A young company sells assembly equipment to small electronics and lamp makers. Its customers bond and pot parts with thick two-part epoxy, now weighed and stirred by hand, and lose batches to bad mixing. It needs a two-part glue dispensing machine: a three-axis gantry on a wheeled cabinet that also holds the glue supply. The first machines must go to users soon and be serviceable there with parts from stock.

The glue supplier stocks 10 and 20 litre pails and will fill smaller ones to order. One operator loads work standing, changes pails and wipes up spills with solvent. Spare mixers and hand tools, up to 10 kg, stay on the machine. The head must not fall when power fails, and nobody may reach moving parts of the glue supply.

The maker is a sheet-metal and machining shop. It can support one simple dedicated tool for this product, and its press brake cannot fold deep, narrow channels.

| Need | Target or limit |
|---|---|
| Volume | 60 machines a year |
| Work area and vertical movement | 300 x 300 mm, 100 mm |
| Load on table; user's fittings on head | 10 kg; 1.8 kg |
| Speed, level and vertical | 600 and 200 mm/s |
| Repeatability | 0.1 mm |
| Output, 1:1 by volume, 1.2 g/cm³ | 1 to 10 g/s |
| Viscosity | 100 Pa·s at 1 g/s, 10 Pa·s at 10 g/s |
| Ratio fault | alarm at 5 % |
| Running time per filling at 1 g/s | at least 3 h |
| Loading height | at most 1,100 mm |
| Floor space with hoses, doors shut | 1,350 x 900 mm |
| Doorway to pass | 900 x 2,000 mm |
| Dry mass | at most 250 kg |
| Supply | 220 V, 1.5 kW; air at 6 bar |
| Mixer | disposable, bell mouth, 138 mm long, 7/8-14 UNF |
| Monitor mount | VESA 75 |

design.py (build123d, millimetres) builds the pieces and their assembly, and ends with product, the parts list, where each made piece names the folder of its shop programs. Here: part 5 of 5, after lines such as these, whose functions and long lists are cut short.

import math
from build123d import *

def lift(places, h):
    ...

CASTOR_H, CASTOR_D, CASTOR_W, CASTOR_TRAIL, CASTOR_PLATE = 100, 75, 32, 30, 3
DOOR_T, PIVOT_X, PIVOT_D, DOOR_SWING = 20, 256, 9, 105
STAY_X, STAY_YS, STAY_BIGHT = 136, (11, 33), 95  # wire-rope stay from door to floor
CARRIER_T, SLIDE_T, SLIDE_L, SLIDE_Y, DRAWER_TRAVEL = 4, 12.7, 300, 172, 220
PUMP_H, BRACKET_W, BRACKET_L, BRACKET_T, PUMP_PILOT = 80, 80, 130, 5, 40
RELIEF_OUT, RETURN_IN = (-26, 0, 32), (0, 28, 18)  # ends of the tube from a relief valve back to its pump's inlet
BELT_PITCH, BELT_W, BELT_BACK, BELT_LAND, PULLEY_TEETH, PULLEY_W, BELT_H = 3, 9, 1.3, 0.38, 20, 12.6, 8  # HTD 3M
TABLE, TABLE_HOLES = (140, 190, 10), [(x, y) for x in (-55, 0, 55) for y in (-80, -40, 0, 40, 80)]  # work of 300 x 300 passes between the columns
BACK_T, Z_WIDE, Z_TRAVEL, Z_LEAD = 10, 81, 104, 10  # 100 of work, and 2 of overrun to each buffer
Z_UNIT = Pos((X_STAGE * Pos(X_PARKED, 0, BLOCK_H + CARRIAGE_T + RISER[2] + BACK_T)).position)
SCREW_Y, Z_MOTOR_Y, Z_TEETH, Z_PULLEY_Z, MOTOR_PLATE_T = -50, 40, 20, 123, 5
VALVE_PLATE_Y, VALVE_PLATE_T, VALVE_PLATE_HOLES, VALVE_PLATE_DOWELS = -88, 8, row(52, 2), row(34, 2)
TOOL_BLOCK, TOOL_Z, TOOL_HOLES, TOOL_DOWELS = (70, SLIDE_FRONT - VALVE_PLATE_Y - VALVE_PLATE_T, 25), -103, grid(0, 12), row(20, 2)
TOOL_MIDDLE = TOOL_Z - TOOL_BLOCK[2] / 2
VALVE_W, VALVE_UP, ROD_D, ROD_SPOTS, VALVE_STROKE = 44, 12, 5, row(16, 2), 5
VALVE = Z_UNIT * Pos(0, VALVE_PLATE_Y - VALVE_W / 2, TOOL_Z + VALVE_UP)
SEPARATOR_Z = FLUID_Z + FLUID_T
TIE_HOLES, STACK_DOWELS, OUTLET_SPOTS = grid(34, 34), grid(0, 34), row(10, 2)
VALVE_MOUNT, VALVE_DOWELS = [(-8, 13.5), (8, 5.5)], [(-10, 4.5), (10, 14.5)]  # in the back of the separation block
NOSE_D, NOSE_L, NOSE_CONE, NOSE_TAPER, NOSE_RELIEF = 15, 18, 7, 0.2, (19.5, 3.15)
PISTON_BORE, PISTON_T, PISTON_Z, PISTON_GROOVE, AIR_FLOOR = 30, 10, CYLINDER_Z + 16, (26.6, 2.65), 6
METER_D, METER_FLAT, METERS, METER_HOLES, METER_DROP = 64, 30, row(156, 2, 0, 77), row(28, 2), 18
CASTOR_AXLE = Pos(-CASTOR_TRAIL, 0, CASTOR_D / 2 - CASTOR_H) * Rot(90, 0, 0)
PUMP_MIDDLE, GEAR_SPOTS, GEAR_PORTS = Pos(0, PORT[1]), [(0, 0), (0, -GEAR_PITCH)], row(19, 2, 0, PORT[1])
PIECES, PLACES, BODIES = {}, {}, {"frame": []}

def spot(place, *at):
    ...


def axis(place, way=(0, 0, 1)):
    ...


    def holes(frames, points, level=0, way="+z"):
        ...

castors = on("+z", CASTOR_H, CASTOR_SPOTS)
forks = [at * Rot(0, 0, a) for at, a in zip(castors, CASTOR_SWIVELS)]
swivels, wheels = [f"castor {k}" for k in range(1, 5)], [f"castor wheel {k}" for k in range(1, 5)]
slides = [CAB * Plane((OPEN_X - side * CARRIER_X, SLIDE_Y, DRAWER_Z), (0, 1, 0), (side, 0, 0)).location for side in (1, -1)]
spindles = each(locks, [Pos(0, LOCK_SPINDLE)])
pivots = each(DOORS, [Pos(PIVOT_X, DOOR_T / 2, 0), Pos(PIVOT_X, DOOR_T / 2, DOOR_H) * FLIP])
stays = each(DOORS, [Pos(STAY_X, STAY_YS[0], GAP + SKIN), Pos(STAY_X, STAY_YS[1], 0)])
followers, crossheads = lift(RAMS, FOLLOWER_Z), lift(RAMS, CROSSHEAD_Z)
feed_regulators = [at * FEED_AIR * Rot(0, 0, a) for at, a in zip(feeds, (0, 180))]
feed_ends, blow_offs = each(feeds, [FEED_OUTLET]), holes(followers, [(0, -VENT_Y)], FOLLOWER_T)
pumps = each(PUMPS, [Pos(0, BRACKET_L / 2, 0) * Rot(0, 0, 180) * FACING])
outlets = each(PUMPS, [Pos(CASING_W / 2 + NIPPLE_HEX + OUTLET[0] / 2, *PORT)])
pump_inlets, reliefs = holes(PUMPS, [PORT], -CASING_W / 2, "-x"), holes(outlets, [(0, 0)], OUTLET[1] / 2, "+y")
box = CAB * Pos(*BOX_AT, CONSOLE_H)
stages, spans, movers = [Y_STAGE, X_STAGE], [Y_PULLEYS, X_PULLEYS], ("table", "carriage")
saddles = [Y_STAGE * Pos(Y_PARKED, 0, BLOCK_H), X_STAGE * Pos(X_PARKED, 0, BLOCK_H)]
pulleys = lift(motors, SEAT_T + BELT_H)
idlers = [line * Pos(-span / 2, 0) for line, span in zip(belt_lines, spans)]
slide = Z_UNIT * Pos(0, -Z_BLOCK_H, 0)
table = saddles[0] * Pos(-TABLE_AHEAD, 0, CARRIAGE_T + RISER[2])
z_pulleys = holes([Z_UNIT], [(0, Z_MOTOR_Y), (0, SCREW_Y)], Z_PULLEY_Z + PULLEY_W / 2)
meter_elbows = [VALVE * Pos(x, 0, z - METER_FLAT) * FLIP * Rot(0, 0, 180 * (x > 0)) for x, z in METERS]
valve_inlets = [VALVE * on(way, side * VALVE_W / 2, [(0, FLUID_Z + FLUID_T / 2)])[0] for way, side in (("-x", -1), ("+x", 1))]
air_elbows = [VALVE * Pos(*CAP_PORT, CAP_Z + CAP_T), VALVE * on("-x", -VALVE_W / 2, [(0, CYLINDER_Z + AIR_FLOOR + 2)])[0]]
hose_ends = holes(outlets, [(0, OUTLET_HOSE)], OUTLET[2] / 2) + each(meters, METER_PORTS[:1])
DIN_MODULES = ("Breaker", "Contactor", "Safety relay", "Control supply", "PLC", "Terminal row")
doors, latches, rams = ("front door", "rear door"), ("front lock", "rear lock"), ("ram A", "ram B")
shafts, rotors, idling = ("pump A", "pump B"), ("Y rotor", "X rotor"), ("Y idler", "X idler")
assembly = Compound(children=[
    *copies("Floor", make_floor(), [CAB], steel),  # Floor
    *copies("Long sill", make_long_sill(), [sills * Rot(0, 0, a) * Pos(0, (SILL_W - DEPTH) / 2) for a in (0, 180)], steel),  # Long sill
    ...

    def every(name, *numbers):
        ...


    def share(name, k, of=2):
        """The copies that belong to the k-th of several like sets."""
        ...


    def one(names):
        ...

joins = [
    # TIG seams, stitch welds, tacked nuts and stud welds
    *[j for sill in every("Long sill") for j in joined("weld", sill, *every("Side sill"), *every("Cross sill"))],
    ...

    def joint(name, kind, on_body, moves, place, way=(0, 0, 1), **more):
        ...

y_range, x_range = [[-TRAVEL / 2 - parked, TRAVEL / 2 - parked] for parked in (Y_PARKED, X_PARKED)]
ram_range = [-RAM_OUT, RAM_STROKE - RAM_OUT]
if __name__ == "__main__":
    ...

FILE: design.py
    joints = [
        *[joint(n, "slide", "frame", body, at, (1, 0, 0), range=ends) for n, body, at, ends in zip("YX", movers, saddles, (y_range, x_range))],
        joint("Z", "slide", "carriage", "head", slide, range=[-Z_TRAVEL, 0]),
        joint("valve", "slide", "head", "piston", VALVE * Pos(0, 0, PISTON_Z), range=[-VALVE_STROKE, 0]),
        *[joint(n, "hinge", "frame", n, at) for n, at in zip(rotors + idling, pulleys + idlers)],
        joint("Z rotor", "hinge", "carriage", "Z rotor", z_pulleys[0]), joint("Z screw", "hinge", "carriage", "Z screw", z_pulleys[1]),
        *[joint(n, "hinge", "frame", n, at) for n, at in zip((*shafts, "idle gear A", "idle gear B"), pumps + holes(pumps, GEAR_SPOTS[1:]))],
        *[joint(n, "slide", "frame", n, at, range=ram_range) for n, at in zip(rams, crossheads)],
        joint("drawer", "slide", "frame", "drawer", slides[0], (-1, 0, 0), range=[0, DRAWER_TRAVEL]),  # the slides' detent holds it shut, and a hard pull takes it right out
        # The stays draw taut at 102 degrees and stop the doors short of the frame; the range includes their stretch
        *[joint(n, "hinge", "frame", n, at, range=[0, DOOR_SWING], after={latch: 90}) for n, at, latch in zip(doors, pivots[::2], latches)],
        *[joint(n, "hinge", door, n, at, (0, 0, -1), range=[0, 90], holds_by=[f"Door lock-{k}", f"Lock handle-{k}"]) for k, n, door, at in zip((1, 2), latches, doors, spindles)],
        *[joint(n, "hinge", "frame", n, at) for n, at in zip(swivels, forks)],
        *[joint(n, "hinge", fork, n, at * CASTOR_AXLE) for n, fork, at in zip(wheels, swivels, forks)],
    ]
    stops = [{"joint": n, "at": at, "between": one(pair)} for n, at, *pair in [
        ("Y", y_range[0], "Y saddle", "End buffer-1"), ("Y", y_range[1], "Y saddle", "End buffer-3"),
        ("X", x_range[0], "X saddle", "End buffer-5"), ("X", x_range[1], "X saddle", "End buffer-7"),
        ("Z", -Z_TRAVEL, "Ball nut", "Z buffer-1"), ("Z", 0, "Ball nut", "Z buffer-2"),
        ("valve", -VALVE_STROKE, "Valve piston", "Air cylinder"), ("valve", 0, "Valve piston", "Stroke screw"),
        *[(n, at, f"Ram rod-{k}", f"Ram barrel-{k}") for n, k in zip(rams, (1, 3)) for at in ram_range],
        ("drawer", 0, "Slide runner", "Slide channel"), ("drawer", DRAWER_TRAVEL, "Slide runner", "Slide catch"),
        *[(n, 0, f"Door-{k}", f"Door stop-{k}") for k, n in enumerate(doors, 1)],
        *[(n, at, f"Lock tongue-{k}", f"Door lock-{k}") for k, n in enumerate(latches, 1) for at in (0, 90)],
    ]]
    couples = [
        *[{"follows": f"{n} rotor", "drive": n, "between": [f"Axis pulley-{k}", f"Belt clamp-{k}"], "belt": f"{n} belt-1", "ratio": -360 / (PULLEY_TEETH * BELT_PITCH)} for k, n in enumerate("YX", 1)],
        *[{"follows": f"{n} idler", "drive": f"{n} rotor", "between": [f"Idler-{k}", f"Axis pulley-{k}"], "belt": f"{n} belt-1"} for k, n in enumerate("YX", 1)],
        {"follows": "Z screw", "drive": "Z", "ratio": -360 / Z_LEAD, "between": ["Ball screw-1", "Ball nut-1"], "unit": True},
        {"follows": "Z rotor", "drive": "Z screw", "between": every("Z pulley"), "belt": "Z belt-1"},
        *[{"follows": f"idle gear {n}", "drive": f"pump {n}", "ratio": -1, "between": [f"Pump idle gear-{k}", f"Pump drive gear-{k}"]} for k, n in enumerate("AB", 1)],
    ]
    drives = [
        # 60 mm a turn and 0.019 mm a microstep. Rated: 0.57 N m at 600 rpm; peak: 1.34 N m near standstill. The loaded table is 21 times the rotor's inertia
        *[{"joint": n, "by": [f"Axis motor-{k}", f"Axis rotor-{k}"], "rated": 60, "peak": 140, "speed": 600} for k, n in enumerate("YX", 1)],
        {"joint": "Z", "by": ["Z motor-1", "Z rotor-1"], "rated": 160, "peak": 450, "speed": 200, "brake": True},  # rated at full speed, peak near standstill
        {"joint": "valve", "by": ["Air cylinder-1", "Valve piston-1"], "rated": 400, "peak": 420, "speed": 100},
        *[{"joint": n, "by": [f"Reducer-{k}", f"Reducer shaft-{k}"], "rated": 10, "peak": 17, "speed": 720} for k, n in enumerate(shafts, 1)],  # 1.27 N m x 10; the coupling limits the peak
        *[{"joint": n, "by": [f"Ram barrel-{k}", f"Ram rod-{k}"], "rated": 630, "peak": 754, "speed": 50} for n, k in zip(rams, (1, 3))],  # one of a ram's two like cylinders
    ]

    # Order of assembly
    UP, DOWN, FRONT, BACK, LEFT, RIGHT = [0, 0, 1], [0, 0, -1], [0, -1, 0], [0, 1, 0], [-1, 0, 0], [1, 0, 0]
    BY_HATCH = [[0, 0, 60], [0, 700, 0]]

    def put(names, way=None, travel=60):
        return {"put": one(names), "from": way, "travel": travel} if way else {"put": one(names)}

    def lead(names, *path):
        return {"put": one(names), "path": list(path)}

    def fit(names, travel=50, sign=1, via=()):
        """Puts screws, nuts and fittings in along their own axes; via leads on from there to the open."""
        ways = {}
        for name in every(name=names) or [names] if isinstance(names, str) else names:
            ways.setdefault(tuple(axis(PLACES[name], (0, 0, sign))), []).append(name)
        return [lead(alike, [travel * v for v in way], *via) if via else put(alike, list(way), travel) for way, alike in ways.items()]

    def swung_in(names, travel, centre, *via):
        """Screws that reach their holes from the side, away from the centre of their pattern."""
        return [lead(n, axis(PLACES[n], (0, 0, travel)), [round(2 * v, 3) for v in PLACES[n].position - centre.position], *via) for n in names]

    def group(name, *steps):
        return {"group": name, "steps": list(steps)}

    def unit(k, *names):
        return [f"{name}-{k}" for name in names]

    def air_gauge_steps(k, *via):
        return [*fit(unit(k, "Air gauge", "Air gauge dial", "Air gauge pointer")), *fit(f"Gauge clamp-{k}", 40, -1, via)]

    def earth_steps(k, *via):
        return [step for part in unit(k, "Earth terminal", "Earth washer", "Earth nut") for step in fit(part, 100, via=via)]

    def start_steps(k, *via):
        return [*fit(unit(k, "Start button", "Start button cap")), *fit(f"Start contacts-{k}", 20, -1, via)]

    def pump_steps(k):
        return [group(f"pump set {k}", put(f"Pump bracket-{k}"), put(unit(k, "Reducer", "Reducer shaft", "Pump servo"), FRONT), *fit(share("Flange screw", 2 * k - 1, 4), 20, via=[[0, 0, 80]]),
                      put(f"Pump coupling-{k}", BACK, 130), put(unit(k, "Pump casing", "Pump cavity plate", "Pump cover", "Pump drive gear", "Pump idle gear"), BACK, 90),
                      *swung_in(share("Flange screw", 2 * k, 4), 20, pumps[k - 1] * Pos(0, 0, -BRACKET_T), [0, 0, 160]),
                      *fit(share("Coupling screw", k) + unit(k, "Inlet elbow", "Pipe nipple")), put(f"Outlet block-{k}", RIGHT),
                      *fit(unit(k, "Relief valve", "Pressure sensor", "Gauge union", "Hose end"), 20)),
                lead(f"@pump set {k}", [25 - 25 * k, 0, 40], [0, 560, 0]), *fit(share("Bracket screw", k), 170, via=[[0, 400, 0]]),
                lead(f"Gland cup-{k}", [0, 0, 14], [255 - 170 * k, 0, 0], [0, 200, 0], [0, 0, 40], [0, 200, 0])]

    def ram_steps(k, way):
        return [group(f"follower {k}", put(f"Follower plate-{k}"), put(f"Follower wiper-{k}", DOWN), *fit(unit(k, "Feed pump", "Follower vent", "Blow-off valve")),
                      *fit(unit(k, "Feed hose end", "Feed regulator"))),
                group(f"feed unit {k}", put(f"Ram base-{k}"), *[put(unit(n, "Ram barrel", "Ram rod"), UP) for n in (2 * k - 1, 2 * k)], *fit(share("Barrel screw", k)),
                      *fit(share("Pail locator", k) + share("Keeper post", k)), *fit(share("Locator screw", k) + share("Keeper post screw", k)),
                      *fit(share("Pail keeper", k), 300), *fit(share("Keeper screw", k), 300), put(f"Pail-{k}", way, 300), put(f"@follower {k}", UP, 320), put(f"Crosshead-{k}", UP),
                      *fit(share("Rod nut", k) + share("Feed pump screw", k))),
                lead(f"@feed unit {k}", [0, 0, 25], [0, 360 * way[1], 0]), *fit(share("Ram base screw", k), 560, via=[[0, -720, 0]])]

    def stage_steps(k, name, rail):
        out, along, behind = axis(stages[k - 1]), axis(stages[k - 1], (-1, 0, 0)), axis(stages[k - 1], (0, 0, -1))
        return [put(every(rail), out), *fit(f"{rail} screw"), put(every(f"{rail} block"), along, 240),
                *[put(f"@{copy}", out) for copy in share("Stop block", k)], *fit(share("Stop block screw", k)),
                put(unit(k, "Axis motor", "Axis rotor"), behind, 90), *fit(share("Motor screw", k), 90), put(f"Axis pulley-{k}", out), *fit(f"Pulley screw-{k}"),
                put(f"Home switch-{k}", out), *fit(share("Switch screw", k, 3)), put(f"Tension block-{k}", along), put(f"Idler washer-{k}", out),
                put(unit(k, "Idler", "Idler bearing"), out), *fit(f"Idler screw-{k}"), {"put": [f"{name} belt-1"], "in_place": "wound"}]

    def dowelled(copy, pins):
        return group(copy, put(copy), *fit(pins))

    def saddle_group(k, name):
        return group(f"saddle {k}", put(f"{name} saddle"), *fit(unit(k, "Belt clamp", "Home flag"), 30, -1), *fit(share("Clamp screw", k) + share("Flag screw", k, 3)))

    def door_steps(k, way, *ways_in):
        inward, by_drawer = [[0, -60 * way[1], 0]], [[0, 0, 540], [0, -720, 0]]
        return [group(f"door {k}", put(f"Door-{k}"), *[step for part in unit(2 * k - 1, "Stay stud", "Stay eye", "Stay nut") for step in fit(part, 20, via=inward)],
                      *fit(unit(k, "Door lock", "Lock button", "Lock handle")), *fit(f"Lock clamp-{k}", 40, -1), *fit(f"Door magnet-{k}", 20, via=inward), *fit(share("Magnet screw", k))),
                *fit(f"Door switch-{k}", 40, via=[[0, 80 * way[1], 0]]), *fit(share("Door switch screw", k), 40, via=[[0, 80 * way[1], 0]]),
                put(f"Hinge washer-{k}", way), put(f"@door {k}", way), *fit(f"Lock tongue-{k}", 20, -1, [[-80 * way[1], 0, 0], [0, 0, 297], [0, -720, 0]]),
                *[step for name in ("Hinge bush", "Hinge screw") for copy, via in zip(share(name, k), ways_in) for step in fit(copy, 20, via=via)],
                *[step for part in unit(2 * k, "Stay eye", "Stay nut") for step in fit(part, 20, via=by_drawer)]]

    order = [
        put("Long sill-1"), put(every("Side sill") + every("Cross sill"), UP), put("Long sill-2", BACK), put(every("Castor pad"), DOWN),
        group("floor", put("Floor"), put(every("Floor nut"), DOWN), put(every("Stay stud", 2, 4), UP)), put("@floor", UP),
        put(every("Post") + every("Door stop"), UP), put(every("Lintel") + every("Slide carrier"), UP, 200), put(every("Lintel nut"), UP, 200),
        put(every("Top rail"), UP), put(every("Bearer"), UP),
        put("Worktop", [-0.7071, 0, 0.7071], 100), put("Partition", RIGHT, 400), put("Rear frame", BACK),
        put(["Shelf", "Earth stud", *every("Plate rail")], RIGHT, 400), put(every("Plate rail nut"), FRONT, 480),
        group("well", put("Gauge well"), *fit("Gauge nut")), group("front", put("Front panel"), *fit("Console nut"), put("@well", BACK)), put("@front", FRONT, 700),
        group("right side", put("Right side"), *fit(every("Clinch nut")[8:])), put("@right side", RIGHT),
        group("hatch frame", put("Hatch frame"), *fit(every("Clinch nut")[:8])), put("@hatch frame", BACK),
        *[put(unit(k, "Castor plate", "Castor fork", "Castor wheel"), DOWN) for k in range(1, 5)],
        *[step for k, at in enumerate(lift(castors, -CASTOR_PLATE), 1) for step in swung_in(share("Castor screw", k, 4), 10.3, at, [0, 0, -120])],
        *fit("Hose grommet", 12), *earth_steps(1, *BY_HATCH),
        *fit(unit(1, "Touch screen", "Touch screen glass")), *fit("Touch screen clamp", 40, -1, BY_HATCH[1:]), *fit(share("Screen screw", 1), via=BY_HATCH[1:]),
        *start_steps(1, [0, 700, 0]), *fit("Stop button-1"), *fit("Stop contacts-1", 20, -1, BY_HATCH[1:]), *air_gauge_steps(1), *air_gauge_steps(2), *air_gauge_steps(3, [0, 650, -60]),
        *[step for k in (1, 2) for step in fit(unit(k, "Glue gauge", "Glue gauge dial", "Glue gauge pointer"), 120)], *fit("Gauge screw"), *fit("Gauge adaptor", 30, via=[[400, 0, 0]]),
        lead("Valve island", [0, 0, -60], [0, 200, 0]), *fit("Island screw", 100, via=[[0, 200, 0]]),
        *fit(every("Regulator", 1, 2) + every("Ram valve"), 50, -1), *fit(every("Regulator ring", 1, 2) + every("Ram valve nut")),
        group("controls", put("Electrical plate"), *fit(["DIN rail-1", "Computer-1", *every("Servo drive")]), *fit("Controls screw"),
              *fit([copy for module in DIN_MODULES for copy in every(module)])),
        put("@controls", BACK, 260), *fit("Plate screw"), *fit(["Mains gland-1", "Isolator knob-1"]), *fit("Gland nut-3", 20, via=[[0, 0, 90], [0, 200, 0]]),
        *fit("Isolator contacts", 20, -1, [[0, 0, 90], [0, 200, 0]]),
        group("tray", put("Drip tray"), put("Tray end-1", RIGHT), put("Tray end-2", LEFT)),
        lead("@tray", [-20, 0, 40], [0, 230, 0]), *pump_steps(2), *pump_steps(1), *fit("Air inlet"), *fit("Air unit", 20, -1, [[0, 0, -60], [0, 200, 0]]),

        *[group(f"Stop block-{k}", put(f"Stop block-{k}"), *fit(f"End buffer-{k}", 20, -1)) for k in range(1, 9)], saddle_group(1, "Y"), saddle_group(2, "X"),
        *[dowelled(f"{name}-{k}", share(pin, k)) for name, pin in (("Table arm", "Arm dowel"), ("Riser", "Riser dowel")) for k in (1, 2)],
        group("Y stage", put("Y bed"), *stage_steps(1, "Y", "Rail")),
        group("X stage", put("X beam"), *fit("Beam grommet"), *stage_steps(2, "X", "X rail"), put("@saddle 2", FRONT), *fit(share("Block screw", 2)), *fit("Conduit elbow-1"),
              *fit("Cover standoff"), put("X cover", FRONT), *fit("X cover screw")),
        group("flow front", put("Flow case"), *fit(unit(1, "Flow screen", "Flow screen glass")), *fit("Flow screen clamp", 80, -1), *fit(share("Screen screw", 2)), *start_steps(2), *fit("Ratio alarm"), *fit("Alarm nut")),
        group("flow back", put("Flow case back"), *fit("Case nut", 10, via=[[0, -80, 0]])),
        group("deck", put("Deck"), *fit(every("Deck nut") + ["Earth stud-3"], 100), *earth_steps(3),
              *air_gauge_steps(4), *fit("Regulator-3", 50, -1), *fit(["Regulator ring-3", "Stop collar-1", "Run button-1"]), *fit(["Stop button-2", "Panel nut-3"]),
              *fit("Stop contacts-2", 20, -1)),
        group("strip", put("Socket strip"), *fit("Earth stud-4"), *earth_steps(4), *fit(["Power switch-1", "Teach socket-1", *every("Signal socket")]), *fit(every("Socket screw") + every("Panel nut", 1, 2)), *fit("Socket nut")),
        group("slide", put("Z slide"), put(["Z rail", "Home flag-3"], BACK), *fit(every("Z rail screw") + share("Flag screw", 3, 3)), put(every("Z rail block"), DOWN, 140),
              put("Nut bracket", FRONT), *fit("Nut bracket screw"), put(["Ball screw", "Ball nut"], DOWN, 280), *fit("Ball nut screw", 20)),
        group("top bearing", put("Z top plate"), *[put(unit(k, "Thrust bearing outer", "Thrust bearing inner"), UP) for k in (1, 2)], put("Z buffer-2", DOWN), *fit(share("Z plate dowel", 1))),
        group("foot bearing", put("Z bottom plate"), put(["Foot bearing outer", "Foot bearing inner"], UP), put("Z buffer-1", UP), *fit(share("Z plate dowel", 2))),
        group("Z drive", put("Z motor plate"), put(["Z motor", "Z rotor"], DOWN), *fit("Z motor screw", 70), put("Z pulley-1", UP), *fit("Z pulley screw-1")),
        group("Z cover", put("Z cover"), put("Z cover side", LEFT)), group("hood", put("Z hood"), *fit("Conduit elbow-2"), *fit("Gland nut-4")),
        group("Z unit", put("@slide"), put("@top bearing", UP), lead("@foot bearing", [0, 0, -28], [0, -80, 0]), lead(["Z brake", "Brake disc"], [0, 0, -14], [70, 0, 0]),
              *fit("Brake screw"), *fit("Bearing lock nut"), group("back plate", put("Z back plate"), *fit("Home switch-3"), *fit(share("Switch screw", 3, 3))),
              put("@back plate", BACK), *fit(every("Z block screw") + every("Z plate screw")), put("@Z drive", UP), *fit("Hood standoff"),
              put("Z pulley-2", UP), *fit("Z pulley screw-2"), {"put": ["Z belt-1"], "in_place": "wound"},
              dowelled("Tool block-1", every("Tool dowel")[:4]), put("@Tool block-1", FRONT), *fit("Tool block screw")),
        group("piston", put("Valve piston"), put("Piston seal", UP), put(every("Valve rod"), DOWN)),
        group("cylinder", put("Air cylinder"), put(every("Rod seal") + every("Upper stack dowel"), DOWN)),
        group("cap", put("Cylinder cap"), put("Cap seal", DOWN), *fit("Stroke screw"), *fit("Stroke nut")),
        group("fluid body", put("Fluid body"), *fit("Lower stack dowel"), *fit("Lip seal", 20, -1), *fit("Tube union")),
        group("seal plate", put("Seal plate"), put(every("Face seal", 1, 2), UP), put(every("Face seal", 3, 4), DOWN)),
        group("valve", put("Separation block"), *fit(every("Tool dowel")[4:]), put("@cylinder", UP), put("@fluid body", DOWN), put("@seal plate", DOWN), put("Manifold", DOWN), *fit("Lower tie screw"),
              put("@piston", UP, 90), put("@cap", UP), *fit("Upper tie screw"), put("Mixer retainer", DOWN), *fit("Air elbow")),
        *[group(f"meter {k}", put(unit(k, "Flow meter", "Meter pickup")), *fit([f"Meter elbow-{k}", f"Hose end-{k + 2}"])) for k in (1, 2)],
        group("head", put("Valve plate"), put("Solenoid valve", FRONT), *fit("Solenoid screw"), put("@valve", FRONT), put("@meter 1", LEFT, 80), put("@meter 2", RIGHT, 80), *fit("Head screw")),
        group("robot", put("Base pan"), *fit("Base grommet-1", 80), *fit("Earth stud-2", 120), *fit(every("Pan nut") + every("Standoff nut") + every("Strip nut"), 20, via=[[0, -560, 0]]), *earth_steps(2, [0, 0, 30]),
              put(every("Foot"), DOWN), *fit(share("Foot screw", 1)), put(every("Base side"), UP, 120), *fit("Pan screw"),
              put(["Robot supply", *every("Stepper driver"), *every("Board standoff")], UP, 120), *fit(every("Supply screw") + every("Driver screw")), put("Motion board", UP, 120), *fit("Board screw"),
              *fit(unit(1, "Rear connector", "Link connector")), *fit(every("Gland nut", 1, 2), 20), put(every("Cross bar"), UP), *fit("Cross bar screw"),
              put("@Y stage", UP, 120), *fit("Bed screw"), *fit("Tension screw-1", 40, via=[[100, 0, 0], [0, 0, 80]]), put("@strip", FRONT), *fit(every("Deck screw", 5, 6) + every("Strip screw")),
              put("@saddle 1", UP), *fit(share("Block screw", 1)), *[put(f"@{copy}", UP) for copy in every("Table arm")], *fit("Arm screw"), put("Table", UP), *fit("Table screw"),
              put("Left column", LEFT), put("Right column", RIGHT), *fit("Column dowel"), *fit("Column screw"), put("@X stage", UP, 120), *fit("Beam dowel"), *fit("Beam screw"), *fit("Tension screw-2"),
              put("Channel lid", RIGHT), *fit("Lid screw"), *fit("Hose clip"), *fit("Clip screw"), *[put(f"@{copy}", FRONT) for copy in every("Riser")], put("@Z unit", FRONT, 160), *fit("Riser screw"),
              put("@Z cover", FRONT, 120), *fit("Z cover screw"), put("@hood", UP, 80), *fit("Hood screw"), put("@head", FRONT), *fit("Valve plate screw"),
              put("@deck", FRONT, 560), *fit(every("Deck screw", 1, 2, 3, 4)), put("Cover post-1", FRONT, 80), put("Cover post-2", BACK), put("Y cover", FRONT, 540), *fit("Y cover screw")),
        put("@robot", UP, 200), *fit(share("Foot screw", 2), 250, via=[[0, -700, 0]]),
        group("top frame", put("Top bar"), put("Frame leg-1", LEFT), put("Frame leg-2", RIGHT), put("Monitor bracket", UP)),
        put("@top frame", UP, 120), *fit("Leg screw"), put(["Monitor", "Monitor screen"], FRONT), *fit("Monitor screw"),
        *fit("Console grommet"), put("@flow back", UP), *fit("Case foot screw"), put("@flow front", FRONT, 90), *fit("Case screw"),

        *fit(every("Slide channel") + every("Slide catch"), 30), *fit(share("Slide screw", 1), 30),
        *ram_steps(2, BACK), *door_steps(2, BACK, [[10, -720, 30]], [[10, -720, -30]]),
        *ram_steps(1, FRONT), *door_steps(1, FRONT, [[-30, 40, 0], [0, 0, 560], [0, -100, 0]], [[-30, 40, 0], [0, 0, 110], [0, -100, 0]]),
        group("drawer", put("Drawer box"), put("Drawer front", FRONT), put("Drawer pull", FRONT), *fit("Slide runner", 30, -1), *fit(share("Slide screw", 2), 20, via=[[0, 0, 80]]),
              group("mixer", put("Mixer jacket"), *fit("Static mixer", 140, -1)), put("@mixer", UP, 100)),
        put("@drawer", FRONT, 360), put("Mains plug", UP),
        group("control hatch", put("Control hatch"), put("Fan", FRONT), *fit("Fan screw")), put("@control hatch", BACK), put("Pump hatch", BACK), put("Console hatch", RIGHT), *fit("Hatch screw"),
    ]

    def stations(way):
        body, points = "frame", []
        for item in way:
            if isinstance(item, str):
                body = item
            else:
                points.append((body, Vector(item)))
        return points

    def cable(d, finish, through):
        return {"d": d, "finish": finish, "through": [[body, [round(v, 2) for v in p], [round(v, 4) for v in way.normalized()]] for body, p, way in through]}

    def run(d, finish, *way):
        """A cable laid in straights with round corners; a body's name holds for the points after it."""
        points = stations(way)
        through = [(*points[0], points[1][1] - points[0][1])]
        for (_, a), (body, p), (_, b) in zip(points, points[1:], points[2:]):
            come, go = (p - a).normalized(), (b - p).normalized()
            back = 3.4 * d * math.tan(math.radians(come.get_angle(go)) / 2)
            through += [(body, p - come * back, come), (body, p + go * back, go)]
        return cable(d, finish, through + [(*points[-1], points[-1][1] - points[-2][1])])

    def loop(d, finish, start, end, *way):
        """A hose that hangs free, from the direction start to the direction end."""
        points = stations(way)
        ways = [(p - a).normalized() + (b - p).normalized() for (_, a), (_, p), (_, b) in zip(points, points[1:], points[2:])]
        return cable(d, finish, [(*point, w) for point, w in zip(points, [Vector(start), *ways, Vector(end)])])

    def near(place, *points):
        return [spot(place, *p) for p in points]

    def bundle(dx, dy):
        """From the clip on the left column up to the arch over the head."""
        beside = lambda points: [(x + dx, y + dy, z) for x, y, z in points]
        return [*beside([(-15, 435, 1010), (-11, 435, 1090), (-17, 435, 1165), (-45, 435, 1250), (-108, 425, 1340)]), "head", *beside([(-150, 400, 1435)])]

    # Supply rails, none of them shown:
    # 220 V, 10 A: plug, breaker, terminal row. It feeds the control supply, and through two contactors in series both servo drives (2 x 2.5 A) and the robot's rocker and supply (1.2 A).
    # 24 V, 5 A, control supply: PLC, touch screen, flow screen with meters and buzzer, computer with monitor, safety relay, contactor coils, fan, dump valve, valve island, pressure sensors.
    # 24 V, 8.3 A, robot supply: three stepper drivers (2.8 A a phase), motion board with home switches, Z brake and valve solenoid.
    # Inputs: pressure sensors, pail switches and the door switches' second contacts to the PLC; meters to the flow screen, and that to the PLC; home switches, run button and sockets to the motion board.
    # Both stop buttons (the robot's through the link cable) open the safety relay: both contactors drop, the Z brake closes, the feed air is dumped,
    # and the valve, whose air is taken ahead of the dump valve, shuts. The console's green button only resets the relay, wired through the contactors' mirror contacts;
    # the robot's run button starts a cycle. Both door switches lie in series with a contact of the safety relay and the dump valve's coil, so the rams have air only behind shut doors.
    # Air: each ram has its panel regulator and toggle. The PLC works the valve island, which is fed behind the dump valve: air for each feed pump, through the regulator on that pump,
    # and 0.3 bar under each follower while it is drawn out of its pail.
    # Output: 2 x 2.4 cc a turn give 1 to 10 g/s at 10 to 105 rpm. Within the relief valves' 60 bar, that is up to about 130 Pa s at 1 g/s and 13 Pa s at 10 g/s, as sheared.
    BLACK, GREY, RED, AIR, GLUE, CLEAR_TUBE, EARTH = "black rubber", "grey plastic", "#8c2a30 plastic", "#2a62c8 plastic", "#251b1d rubber", "#c9c9c6 plastic", "#8aa82a plastic"
    outlet_xs = [at.position.X for at in outlets]
    to_robot = [(700, 649, 772), (700, 649, 876), (570, 649, 876), (540, 647, 867), (512, 647, 867)]
    cables = [
        # Door stays
        *[run(2, "stainless steel", door, spot(a, 7, 0, 2.5), spot(a, STAY_BIGHT, 0, 2.5), "frame", spot(b, STAY_BIGHT, 0, 7), spot(b, 7, 0, 2.5)) for door, a, b in zip(doors, stays[::2], stays[1::2])],
        # Mains, earth and the links on the electrical plate
        run(8, BLACK, (700, 810, 11), (700, 745, 11), (700, 745, 502), (700, 580, 502), (884, 580, 499), (884, 636.5, 499)),
        run(6, BLACK, (897, 636.5, 499), (897, 560, 499), (645, 560, 499), (645, 560, 752), (655, 490, 752), (655, 490, 795)),
        run(3, EARTH, (912, 475, 801), (912, 475, 530), (912, 605, 530), (660, 605, 530), (630, 600, 580), (605.2, 600, 580), (605.2, 600, 543)),
        run(3, EARTH, (904, 475, 801), (904, 475, 540), (884, 632, 540), (884, 632, 499)),  # the cord's earth core, past isolator and breaker
        run(5, GREY, (655, 475, 877), (655, 475, 915), (890, 475, 915), (890, 475, 871)),
        run(4, GREY, (654, 495, 877), (654, 495, 897), (683, 495, 897), (683, 495, 875)),
        run(4, GREY, (690, 512, 797), (690, 512, 780), (690, 558, 780), (708, 558, 892), (708, 512, 892), (708, 512, 875)),
        run(4, GREY, (650, 503, 877), (650, 503, 922), (767, 503, 922), (767, 503, 891)),
        run(5, GREY, (708, 490, 797), (708, 490, 775), (690, 490, 755), (690, 490, 734)), run(4, GREY, (720, 490, 797), (720, 490, 760), (752, 490, 760), (752, 490, 734)),
        *[run(3, RED, (x, y, 875), (x, y, 902), (742, y, 902), (742, y, 886)) for x, y in ((690, 468), (718, 515))],
        run(3, RED, (738, 535, 786), (738, 535, 765), (762, 535, 765), (762, 535, 781)),
        run(3, RED, (772, 505, 781), (772, 505, 766), (798, 505, 766), (798, 505, 791)),
        run(3, RED, (776, 525, 781), (776, 525, 758), (850, 525, 758), (850, 525, 734)),
        run(3, GREY, (836, 505, 881), (836, 505, 908), (738, 500, 908), (738, 500, 886)),
        run(4, GREY, (862, 490, 791), (862, 490, 734)),
        run(4, GREY, (812, 475, 791), (812, 475, 752), (762, 475, 752), (762, 475, 734)),
        run(4, GREY, (822, 510, 791), (822, 510, 750), (822, 560, 750), (690, 560, 750), (690, 560, 734)),
        *[run(2, core, (x, 530, 891), (x, 530, 930), (x + 14, 668, 930), (x + 14, 668, 906)) for core, x in ((RED, 765), (BLACK, 769))],
        # Console
        run(5, GREY, (800, 490, 881), (800, 490, 945), (800, 330, 945), (760, 190, 885), (760, 125, 893), (760, 98, 912.5)),
        run(4, GREY, (738, 485, 886), (738, 485, 955), (738, 400, 955), (887, 200, 850), (887, 112, 850), (887, 84, 870)),
        run(4, GREY, (746, 492, 886), (746, 492, 945), (746, 400, 945), (900, 220, 812), (887, 86, 812), (887, 57, 833)),
        run(4, GREY, (812, 495, 881), (812, 495, 948), (705, 530, 948), *near(box, (5, 45, -24), (5, 45, 105), (5, 30, 105))),
        *[run(3, GREY, *near(box, (x, y, 64), (x, 59, 64), (x, 59, 110), (x, 30, 110))) for x, y in ((-42, 36), (-36, 36), (36, 43.5), (42, 43.5))],
        # Pump motors, encoders and sensors, dump valve, valve island, door and pail switches
        *[run(6, "#d9771e plastic", (x, 560, 588), (x, 560, 548), (hole, 624, 548), (hole, 624, 375), (pump, 207, 375), (pump, 207, 258)) for x, hole, pump in ((686, 777, 700), (756, 785, 870))],
        *[run(4, GREY, (x, 578, 588), (x, 578, 562), (hole, 631, 562), (hole, 631, 355), (pump, 151, 355), (pump, 151, 256)) for x, hole, pump in ((686, 772, 694), (756, 790, 876))],
        *[run(3, GREY, (x, 500, 791), (x, 500, 575), (hole, 638, 575), (hole, 638, 330), (at, 360, 330), (at, 360, 204), (at, 385, 204)) for x, hole, at in zip((804, 810), (777, 785), outlet_xs)],
        run(3, RED, (746, 518, 786), (746, 518, 772), (816, 518, 772), (816, 518, 580), (781, 642, 580), (781, 642, 385), (860, 607, 370), (860, 607, 398)),
        run(4, GREY, (788, 512, 791), (788, 512, 540), (770, 637, 540), (770, 637, 400), (671, 600, 400), (671, 600, 423.5)),
        *[run(3, GREY, *start, (x, 495, 530), (hole, 624, 530), (hole, 624, 336), (622, 624, 336), (622, y, 336), (565, y, 336), (565, y, 146), *end) for start, x, hole, y, end in
          (([(740, 495, 786), (740, 495, 772), (792, 495, 772)], 792, 770, 327, [(59, 335, 146), (59, 38.5, 146)]),
           ([(798, 495, 791)], 798, 792, 353, [(529, 400, 146), (529, 641.5, 146)]))],
        run(3, GREY, (69, 38.5, 150), (69, 345, 150), (519, 345, 150), (519, 641.5, 150)),
        *[run(3, GREY, (x, 485, 791), (x, 485, 500), (x + 82, 149, 500), (x + 82, 149, 430), (660, y, 347), (520, y, 347), (520, y, 260), *end) for x, y, end in
          ((815, 337, [(520, 150, 260), (474, 157, 240), (474, 157, 214)]), (821, 343, [(520, 532, 260), (474, 523, 240), (474, 523, 214)]))],
        # Air to valve island, regulators, gauges, ram valves, rams and feed pumps; glue pressure to the large gauges
        run(8, AIR, (830, 606.5, 448), (716, 606.5, 448)),
        *[run(4, AIR, (x, 578, 448), (x, 300, 448), (x + 48, 131, 448), (x + 48, 131, 560), (892, 150, z - 40), (892, 150, z), (892, 113.5, z)) for x, z in ((847, 626.5), (860, 724.5))],
        *[run(4, AIR, (870, 113.5, z), (870, 135, z), (782, 135, z + up), (782, 103, z + up)) for z, up in ((626.5, 2), (724.5, 0))],
        run(4, AIR, (892, 140, 724.5), (887, 175, 760), (887, 175, 877), (887, 119, 918.5)),
        *[run(4, AIR, (tee, 135, z), (x, 135, 664.5), (x, 105.5, 664.5)) for tee, x, z in ((805, 734, 724.5), (830, 830, 627.4))],
        *[run(4, AIR, (x, 105.5, z), (x, 165, z), (hole, 140, 560), (hole, 140, 410), (660, y, 342), (540, y, 342), (474, 340 + (y - 340) * 4, port), (474, end, port))
          for x, z, hole, y, port, end in ((734, 654.5, 892, 331, 164, 226), (734, 674.5, 898, 336, 397, 226), (830, 654.5, 904, 344, 164, 454), (830, 674.5, 910, 349, 397, 454))],
        *[run(4, AIR, (474, y, z), (474, y + way * 100, z), (114, y + way * 100, z), (114, y, z)) for y, way in ((226, 1), (454, -1)) for z in (164, 397)],
        *[run(d, AIR, (x, 510, 448), (x, 410, 448), (x, 410, z), (x, y, z), (575, y, z)) for d, x, y, z in ((8, 695, 334, 331), (8, 679, 346, 331), (4, 663, 337, 324), (4, 647, 343, 324))],
        *[loop(8, AIR, LEFT, (-1, -way, 0), (575, 340 - way * 6, 331), (500, 340 - way * 5, 338), (440, 340 - way * 5, 420), ram, (432, 340 - way * 18, 495), *near(at, (0, 0, 95), (0, 0, 60)))
          for ram, way, at in zip(rams, (1, -1), feed_regulators)],
        *[loop(4, AIR, LEFT, DOWN, (575, 340 - way * 3, 324), (495, 340 - way * 3, 330), (425, 340 - way * 3, 420), ram, (380, 340 - way * 20, 490), (310, 340 - way * 60, 470), *near(at, (0, 0, 110), (0, 0, 35)))
          for ram, way, at in zip(rams, (1, -1), blow_offs)],
        *[run(4, "stainless steel", (at, 500, 240), (at, 500, 390), (hole, 133, 390), (hole, 133, 520), (664, 190, z - 50), (664, 190, z), (664, 124, z)) for at, hole, z in zip(outlet_xs, (899, 904), (724.5, 630.5))],
        # Glue: feed pumps to gear pumps, and on to the meters and the valve
        *[loop(14, GLUE, (1, way, 0), RIGHT, ram, spot(at, 0, 0, 46), "frame", (455, 340 - way * 24, 462), (595, 340 - way * 7, 400), (630, 340 - way * 7, 400))
          for ram, way, at in zip(rams, (1, -1), feed_ends)],
        loop(14, GLUE, RIGHT, DOWN, (630, 333, 400), (725, 410, 365), (665, 472, 325), (647, 480, 249)),
        loop(14, GLUE, RIGHT, DOWN, (630, 347, 400), (750, 385, 402), (810, 468, 335), (817, 480, 249)),
        *[run(12, GLUE, (at, 460, 270), (at, 460, 416), (680, 440 + dy, 416), (545, 440 + dy, 416), (545, 560 + dy, 660), (-20, 560 + dy, 660)) for at, dy in zip(outlet_xs, (6.5, -6.5))],
        loop(12, GLUE, LEFT, DOWN, (-20, 566.5, 660), (-125, 560, 670), (-185, 536, 745), (-145, 492, 840), (-60, 452, 925), *bundle(0, 6.5),
             (-88, 382, 1493), (-40, 360, 1537), (12, 332, 1558), (55, 298, 1487), spot(hose_ends[2], 0, 0, 46)),
        loop(12, GLUE, LEFT, DOWN, (-20, 553.5, 660), (-125, 547, 670), (-185, 523, 745), (-145, 479, 840), (-60, 439, 925), *bundle(0, -6.5),
             (-82, 362, 1489), (36, 322, 1504), (155, 298, 1510), (213, 289, 1467), spot(hose_ends[3], 0, 0, 46)),
        *[run(8, "#8a4a22 plastic", "head", spot(a, 20, 0, METER_DROP), spot(b, 0, 0, 16)) for a, b in zip(meter_elbows, valve_inlets)],  # hard PA12 high-pressure tube, 4 mm bore, 88 bar
        *[run(8, "stainless steel", a, (b[0], a[1], a[2]), b) for a, b in [(spot(valve, *RELIEF_OUT), spot(inlet, *RETURN_IN)) for valve, inlet in zip(reliefs, pump_inlets)]],  # each relief returns to its own pump's inlet
        # Cabinet to robot: mains, link, air, monitor
        run(6, BLACK, (714, 512, 797), (714, 512, 772), *to_robot),
        run(3, EARTH, (896, 475, 801), (896, 475, 772), (896, 551, 772), (710, 551, 772), *to_robot),  # that cable's earth core, past the contactors
        run(6, GREY, (836, 505, 881), (836, 505, 945), (660, 649, 945), (640, 649, 884), (570, 649, 884), (520, 647, 893), (452, 647, 893)),
        run(6, AIR, (873, 578, 448), (873, 540, 448), (873, 540, 400), (781, 560, 400), (781, 632, 400), (781, 632, 700), (640, 656, 800), (640, 656, 877), (570, 656, 877), (540, 668, 877),
            (81, 668, 877), (81, 560, 877), (81, 203, 870), (177, 203, 852), (177, 180, 866), (177, 155.5, 887)),
        run(5, BLACK, (861, 578, 700), (861, 640, 700), (680, 660, 790), (650, 656, 884), (570, 656, 884), (568, 514, 884), (568, 514, 1390), (570, 454, 1420), (570, 454, 1515),
            (330, 454, 1515), (300, 454, 1535)),
        *[run(4, BLACK, (300, 454, 1535), (sag, 454, 1545), (plug, 454, 1566), (plug, 454, 1590), (plug, 444.5, 1600)) for sag, plug in ((232, 200), (365, 405))],  # 12 V and video
        # In the robot's base
        run(3, EARTH, (482, 616, 867), (482, 585, 867), (470, 551, 838.7), (439, 551, 838.7)),
        run(3, EARTH, (425, 551, 838.7), (370, 551, 838.7), (370, 576, 941.3), (385, 576, 941.3)),
        run(3, EARTH, (432, 544, 838.7), (432, 520, 838.7), (358, 520, 838.7), (358, 140, 838.7), (358, 99.7, 849), (435, 99.7, 849)),
        run(5, BLACK, (482, 616, 867), (482, 560, 867), (520, 500, 867), (520, 180, 849), (490, 150, 849), (490, 118.5, 849)),
        run(5, BLACK, (478, 118.5, 849), (478, 160, 845), (462, 240, 852), (462, 280, 852)),
        *[run(4, RED, (x, 280, 853), (x, y, 853), (360, y, 880), (360, end + 30, 880), (215, end + 30, 880), (200, end + 30, 860), (179.5, end + 30, 860)) for x, y, end in ((410, 245, 271), (420, 238, 401), (430, 231, 465))],
        run(3, RED, (392, 280, 853), (392, 262, 853), (362, 262, 858), (362, 296, 856), (345, 296, 856)),
        *[run(3, GREY, (239, y, 856), (x, y, 856), (x, end, 856), (179.5, end, 856)) for y, x, end in ((276, 215, 245), (296, 205, 385), (316, 220, 525))],
        run(5, BLACK, (179.5, 285, 848), (197, 285, 848), (197, 470, 848), (285, 470, 854), (285, 533.5, 854)),
        run(5, BLACK, (104.5, 401, 858), (70, 401, 858), (70, 476, 884), (19, 476, 884), (19, 476, 1343), (462, 476, 1343), (462, 531, 1343), (499.5, 531, 1343)),
        run(7, BLACK, (104.5, 489, 860), (75, 489, 860), (52, 489, 884), (19, 489, 884), (19, 489, 1343), (130, 493, 1343), (130, 493, 1398)),
        run(7, BLACK, (130, 493, 1398), (152, 493, 1398)),
        run(3, GREY, (304, 233, 932.6), (302, 244, 932.6), (302, 244, 885), (298, 270, 885), (298, 270, 858)),
        run(3, GREY, (105, 452.4, 1343), (116, 452.4, 1345), (116, 482, 1345), (19, 482, 1330), (19, 482, 900), (250, 482, 890), (275, 360, 870), (275, 339, 856)),
        run(4, GREY, (104.5, 495, 860), (80, 495, 866), (90, 460, 885), (300, 400, 885), (305, 360, 858), (305, 339, 856)),
        run(4, GREY, (422, 616, 893), (422, 560, 886), (345, 490, 886), (325, 365, 858), (325, 339, 856)),
        run(4, GREY, (488, 148, 894), (488, 170, 874), (440, 240, 884), (426, 560, 886), (424, 616, 893)),
        run(3, GREY, (324, 127.5, 910), (324, 180, 862), (324, 253, 856)),
        *[run(3, GREY, (x, y, 849), (x, turn, 845), (to, turn + 30, 845), (to, 253, 856)) for x, y, turn, to in ((131, 105.5, 130, 300), (96, 108.5, 140, 280), (63, 108.5, 150, 260))],
        run(4, AIR, (155, 155.5, 887), (155, 175, 869), (93, 175, 869), (93, 147.7, 894)),
        # Carriage and head
        cable(15, BLACK, [(body, Vector(at), Vector(way)) for body, at, way in
                          (("frame", (152, 493, 1398), RIGHT), ("frame", (337, 493, 1398), RIGHT), ("carriage", (386, 494, 1447), UP), ("carriage", (337, 494, 1496), LEFT),
                           ("carriage", (250, 495, 1496), LEFT), ("carriage", spot(Z_UNIT, 22, 98, 125), LEFT))]),
        run(3, BLACK, "carriage", *near(Z_UNIT, (22, 98, 125), (0, 98, 125), (0, 67, 127), (-36, 67, 127), (-36, 40, 97), (-36, 40, 77), (-31, 40, 67))),
        run(3, RED, "carriage", *near(Z_UNIT, (22, 98, 125), (2, 98, 125), (2, 67, 129), (36, 67, 129), (36, SCREW_Y, 129), (36, SCREW_Y, -72), (20, SCREW_Y, -72))),
        run(3, GREY, "carriage", *near(Z_UNIT, (36, 23, 129), (37, -5, 129), (37, -5, 91), (33, -5, 81))),
        run(6, CLEAR_TUBE, (140, 175, 869), (72, 200, 884), (73, 560, 878), (73, 650, 878)),
        loop(6, BLACK, BACK, (3, -2, 0), (73, 650, 878), (20, 690, 878), (-20, 600, 880), (-12, 480, 925), *bundle(8.5, 0), (-45, 355, 1498)),
        loop(6, CLEAR_TUBE, (3, -2, 0), BACK, "head", (-45, 355, 1498), *near(VALVE, (-97, 10, 203), (-37, -30, 133), (3, -52, 73), (29, -40, 59), (33, -13, 58))),
        run(5, BLACK, *near(box, (-4, 30, 105), (-4, 48, 105), (-4, 48, -24)), (696, 580, 948), (625, 645, 891), (590, 645, 891), (550, 668, 891), (100, 668, 891)),
        loop(5, BLACK, LEFT, DOWN, (100, 668, 891), (10, 660, 889), (-30, 600, 887), (-25, 480, 930), *bundle(-8.5, 0), (-77, 362, 1501), (36, 320, 1516),
             *near(VALVE, (13, 24, 248), (23, 22, 213), (-9, 16, 173), (-15, 10, 143))),
        loop(3, RED, DOWN, BACK, "head", *near(VALVE, (-15, 10, 143), (-35, -22, 113), (-57, -62, 83), (-87, -67, 68), (-92, -52, 67))),
        loop(3, RED, DOWN, BACK, "head", *near(VALVE, (-15, 10, 143), (3, -27, 116), (38, -62, 98), (60, -66, 87), (63, -52, 86))),
        *[loop(2, core, DOWN, DOWN, "head", *near(VALVE, (-15, 10, 143), (-2, y + 2, 128), (21, y, 124), (33, y, 104))) for core, y in ((RED, 4), (BLACK, 8))],
        loop(4, BLACK, RIGHT, LEFT, "head", *near(VALVE, (14, 10, 106), (39, -12, 114), (42, -30, 78), (53, -16, 41), (41, 3, 48))),
        loop(4, CLEAR_TUBE, UP, UP, "head", spot(air_elbows[1], 14, 0, 9), *near(VALVE, (-33, -8, 93), (-35, -30, 73), (-27, -38, 38), (0, -40, 26), (29, -20, 16), (33, 6, 18), (33, 12, 40))),
    ]

    def dowel_holes(y, points, z=0):
        return [{"at": [u, y, z + v], "position": 0.05} for u, v in points]

    tolerances = {
        "Z slide": {"features": dowel_holes(-3, TOOL_DOWELS, TOOL_MIDDLE)},
        "Tool block": {"features": dowel_holes(-3, TOOL_DOWELS) + dowel_holes(3 - TOOL_BLOCK[1], VALVE_PLATE_DOWELS)},
        "Valve plate": {"features": dowel_holes(3, VALVE_DOWELS, SEPARATOR_Z) + dowel_holes(3, VALVE_PLATE_DOWELS, -VALVE_UP - TOOL_BLOCK[2] / 2)},
        "Separation block": {"features": dowel_holes(VALVE_W / 2 - 3, VALVE_DOWELS)},
        "together": [["Base side", "Left column"], ["Base side", "Right column"]],  # reamed as one once the bridge is square; each piece's program lists that cut
    }

    product = {
        "name": "AB two-part glue dispensing machine with three-axis gantry robot",
        "yearly": 60,
        "pieces": PIECES, "bodies": BODIES, "joins": joins, "joints": joints, "stops": stops, "couples": couples, "drives": drives, "cables": cables, "order": order,
        "tools": [{"on": "Manifold-1", "at": spot(VALVE, 0, 0, -NOSE_L), "payload_kg": 1.8},  # 5 kg on Z, of which valve, meters and their bracket take 3.2
                  {"on": "Table-1", "at": spot(table, 0, 20, TABLE[2]), "payload_kg": 10}],
        "tolerances": tolerances,
        "carries": [{"on": ["Table-1"], "newtons": 100}, {"on": ["Drawer box-1"], "newtons": 100}],
        "show": [{"move": {"X": 70, "Y": 125}, "seconds": 0.8}, {"move": {"Z": -95}, "seconds": 0.9}, {"move": {"valve": -VALVE_STROKE}, "seconds": 0.2},
                 *[{"move": {**move, "pump A": 180 * k, "pump B": 180 * k, "ram A": -0.027 * k, "ram B": -0.027 * k}, "seconds": 0.5, "steady": True}
                   for k, move in enumerate(({"X": 230}, {"Y": 10}, {"X": 70}, {"Y": 125}), 1)],
                 {"move": {"valve": 0}, "seconds": 0.2}, {"move": {"Z": 0}, "seconds": 0.9}, {"move": {"X": 300, "Y": 215}, "seconds": 0.9}, {"move": {"X": 0, "Y": 0}, "seconds": 1}],
        "spec": {"grams": 205000,
                 "volts": 220, "watts": 1500, "mates": [["Monitor bracket-1", "VESA 75"]],
                 "flows": [{"of": part, "bar": 40, "in": spot(inlet, 0, 0, -3), "out": spot(VALVE, x, 0, 1 - NOSE_L), "open": {"valve": -VALVE_STROKE}, "shut": {"valve": 0}}
                           for part, inlet, (x, _) in zip(("epoxy resin", "epoxy hardener"), valve_inlets, OUTLET_SPOTS)]},
    }
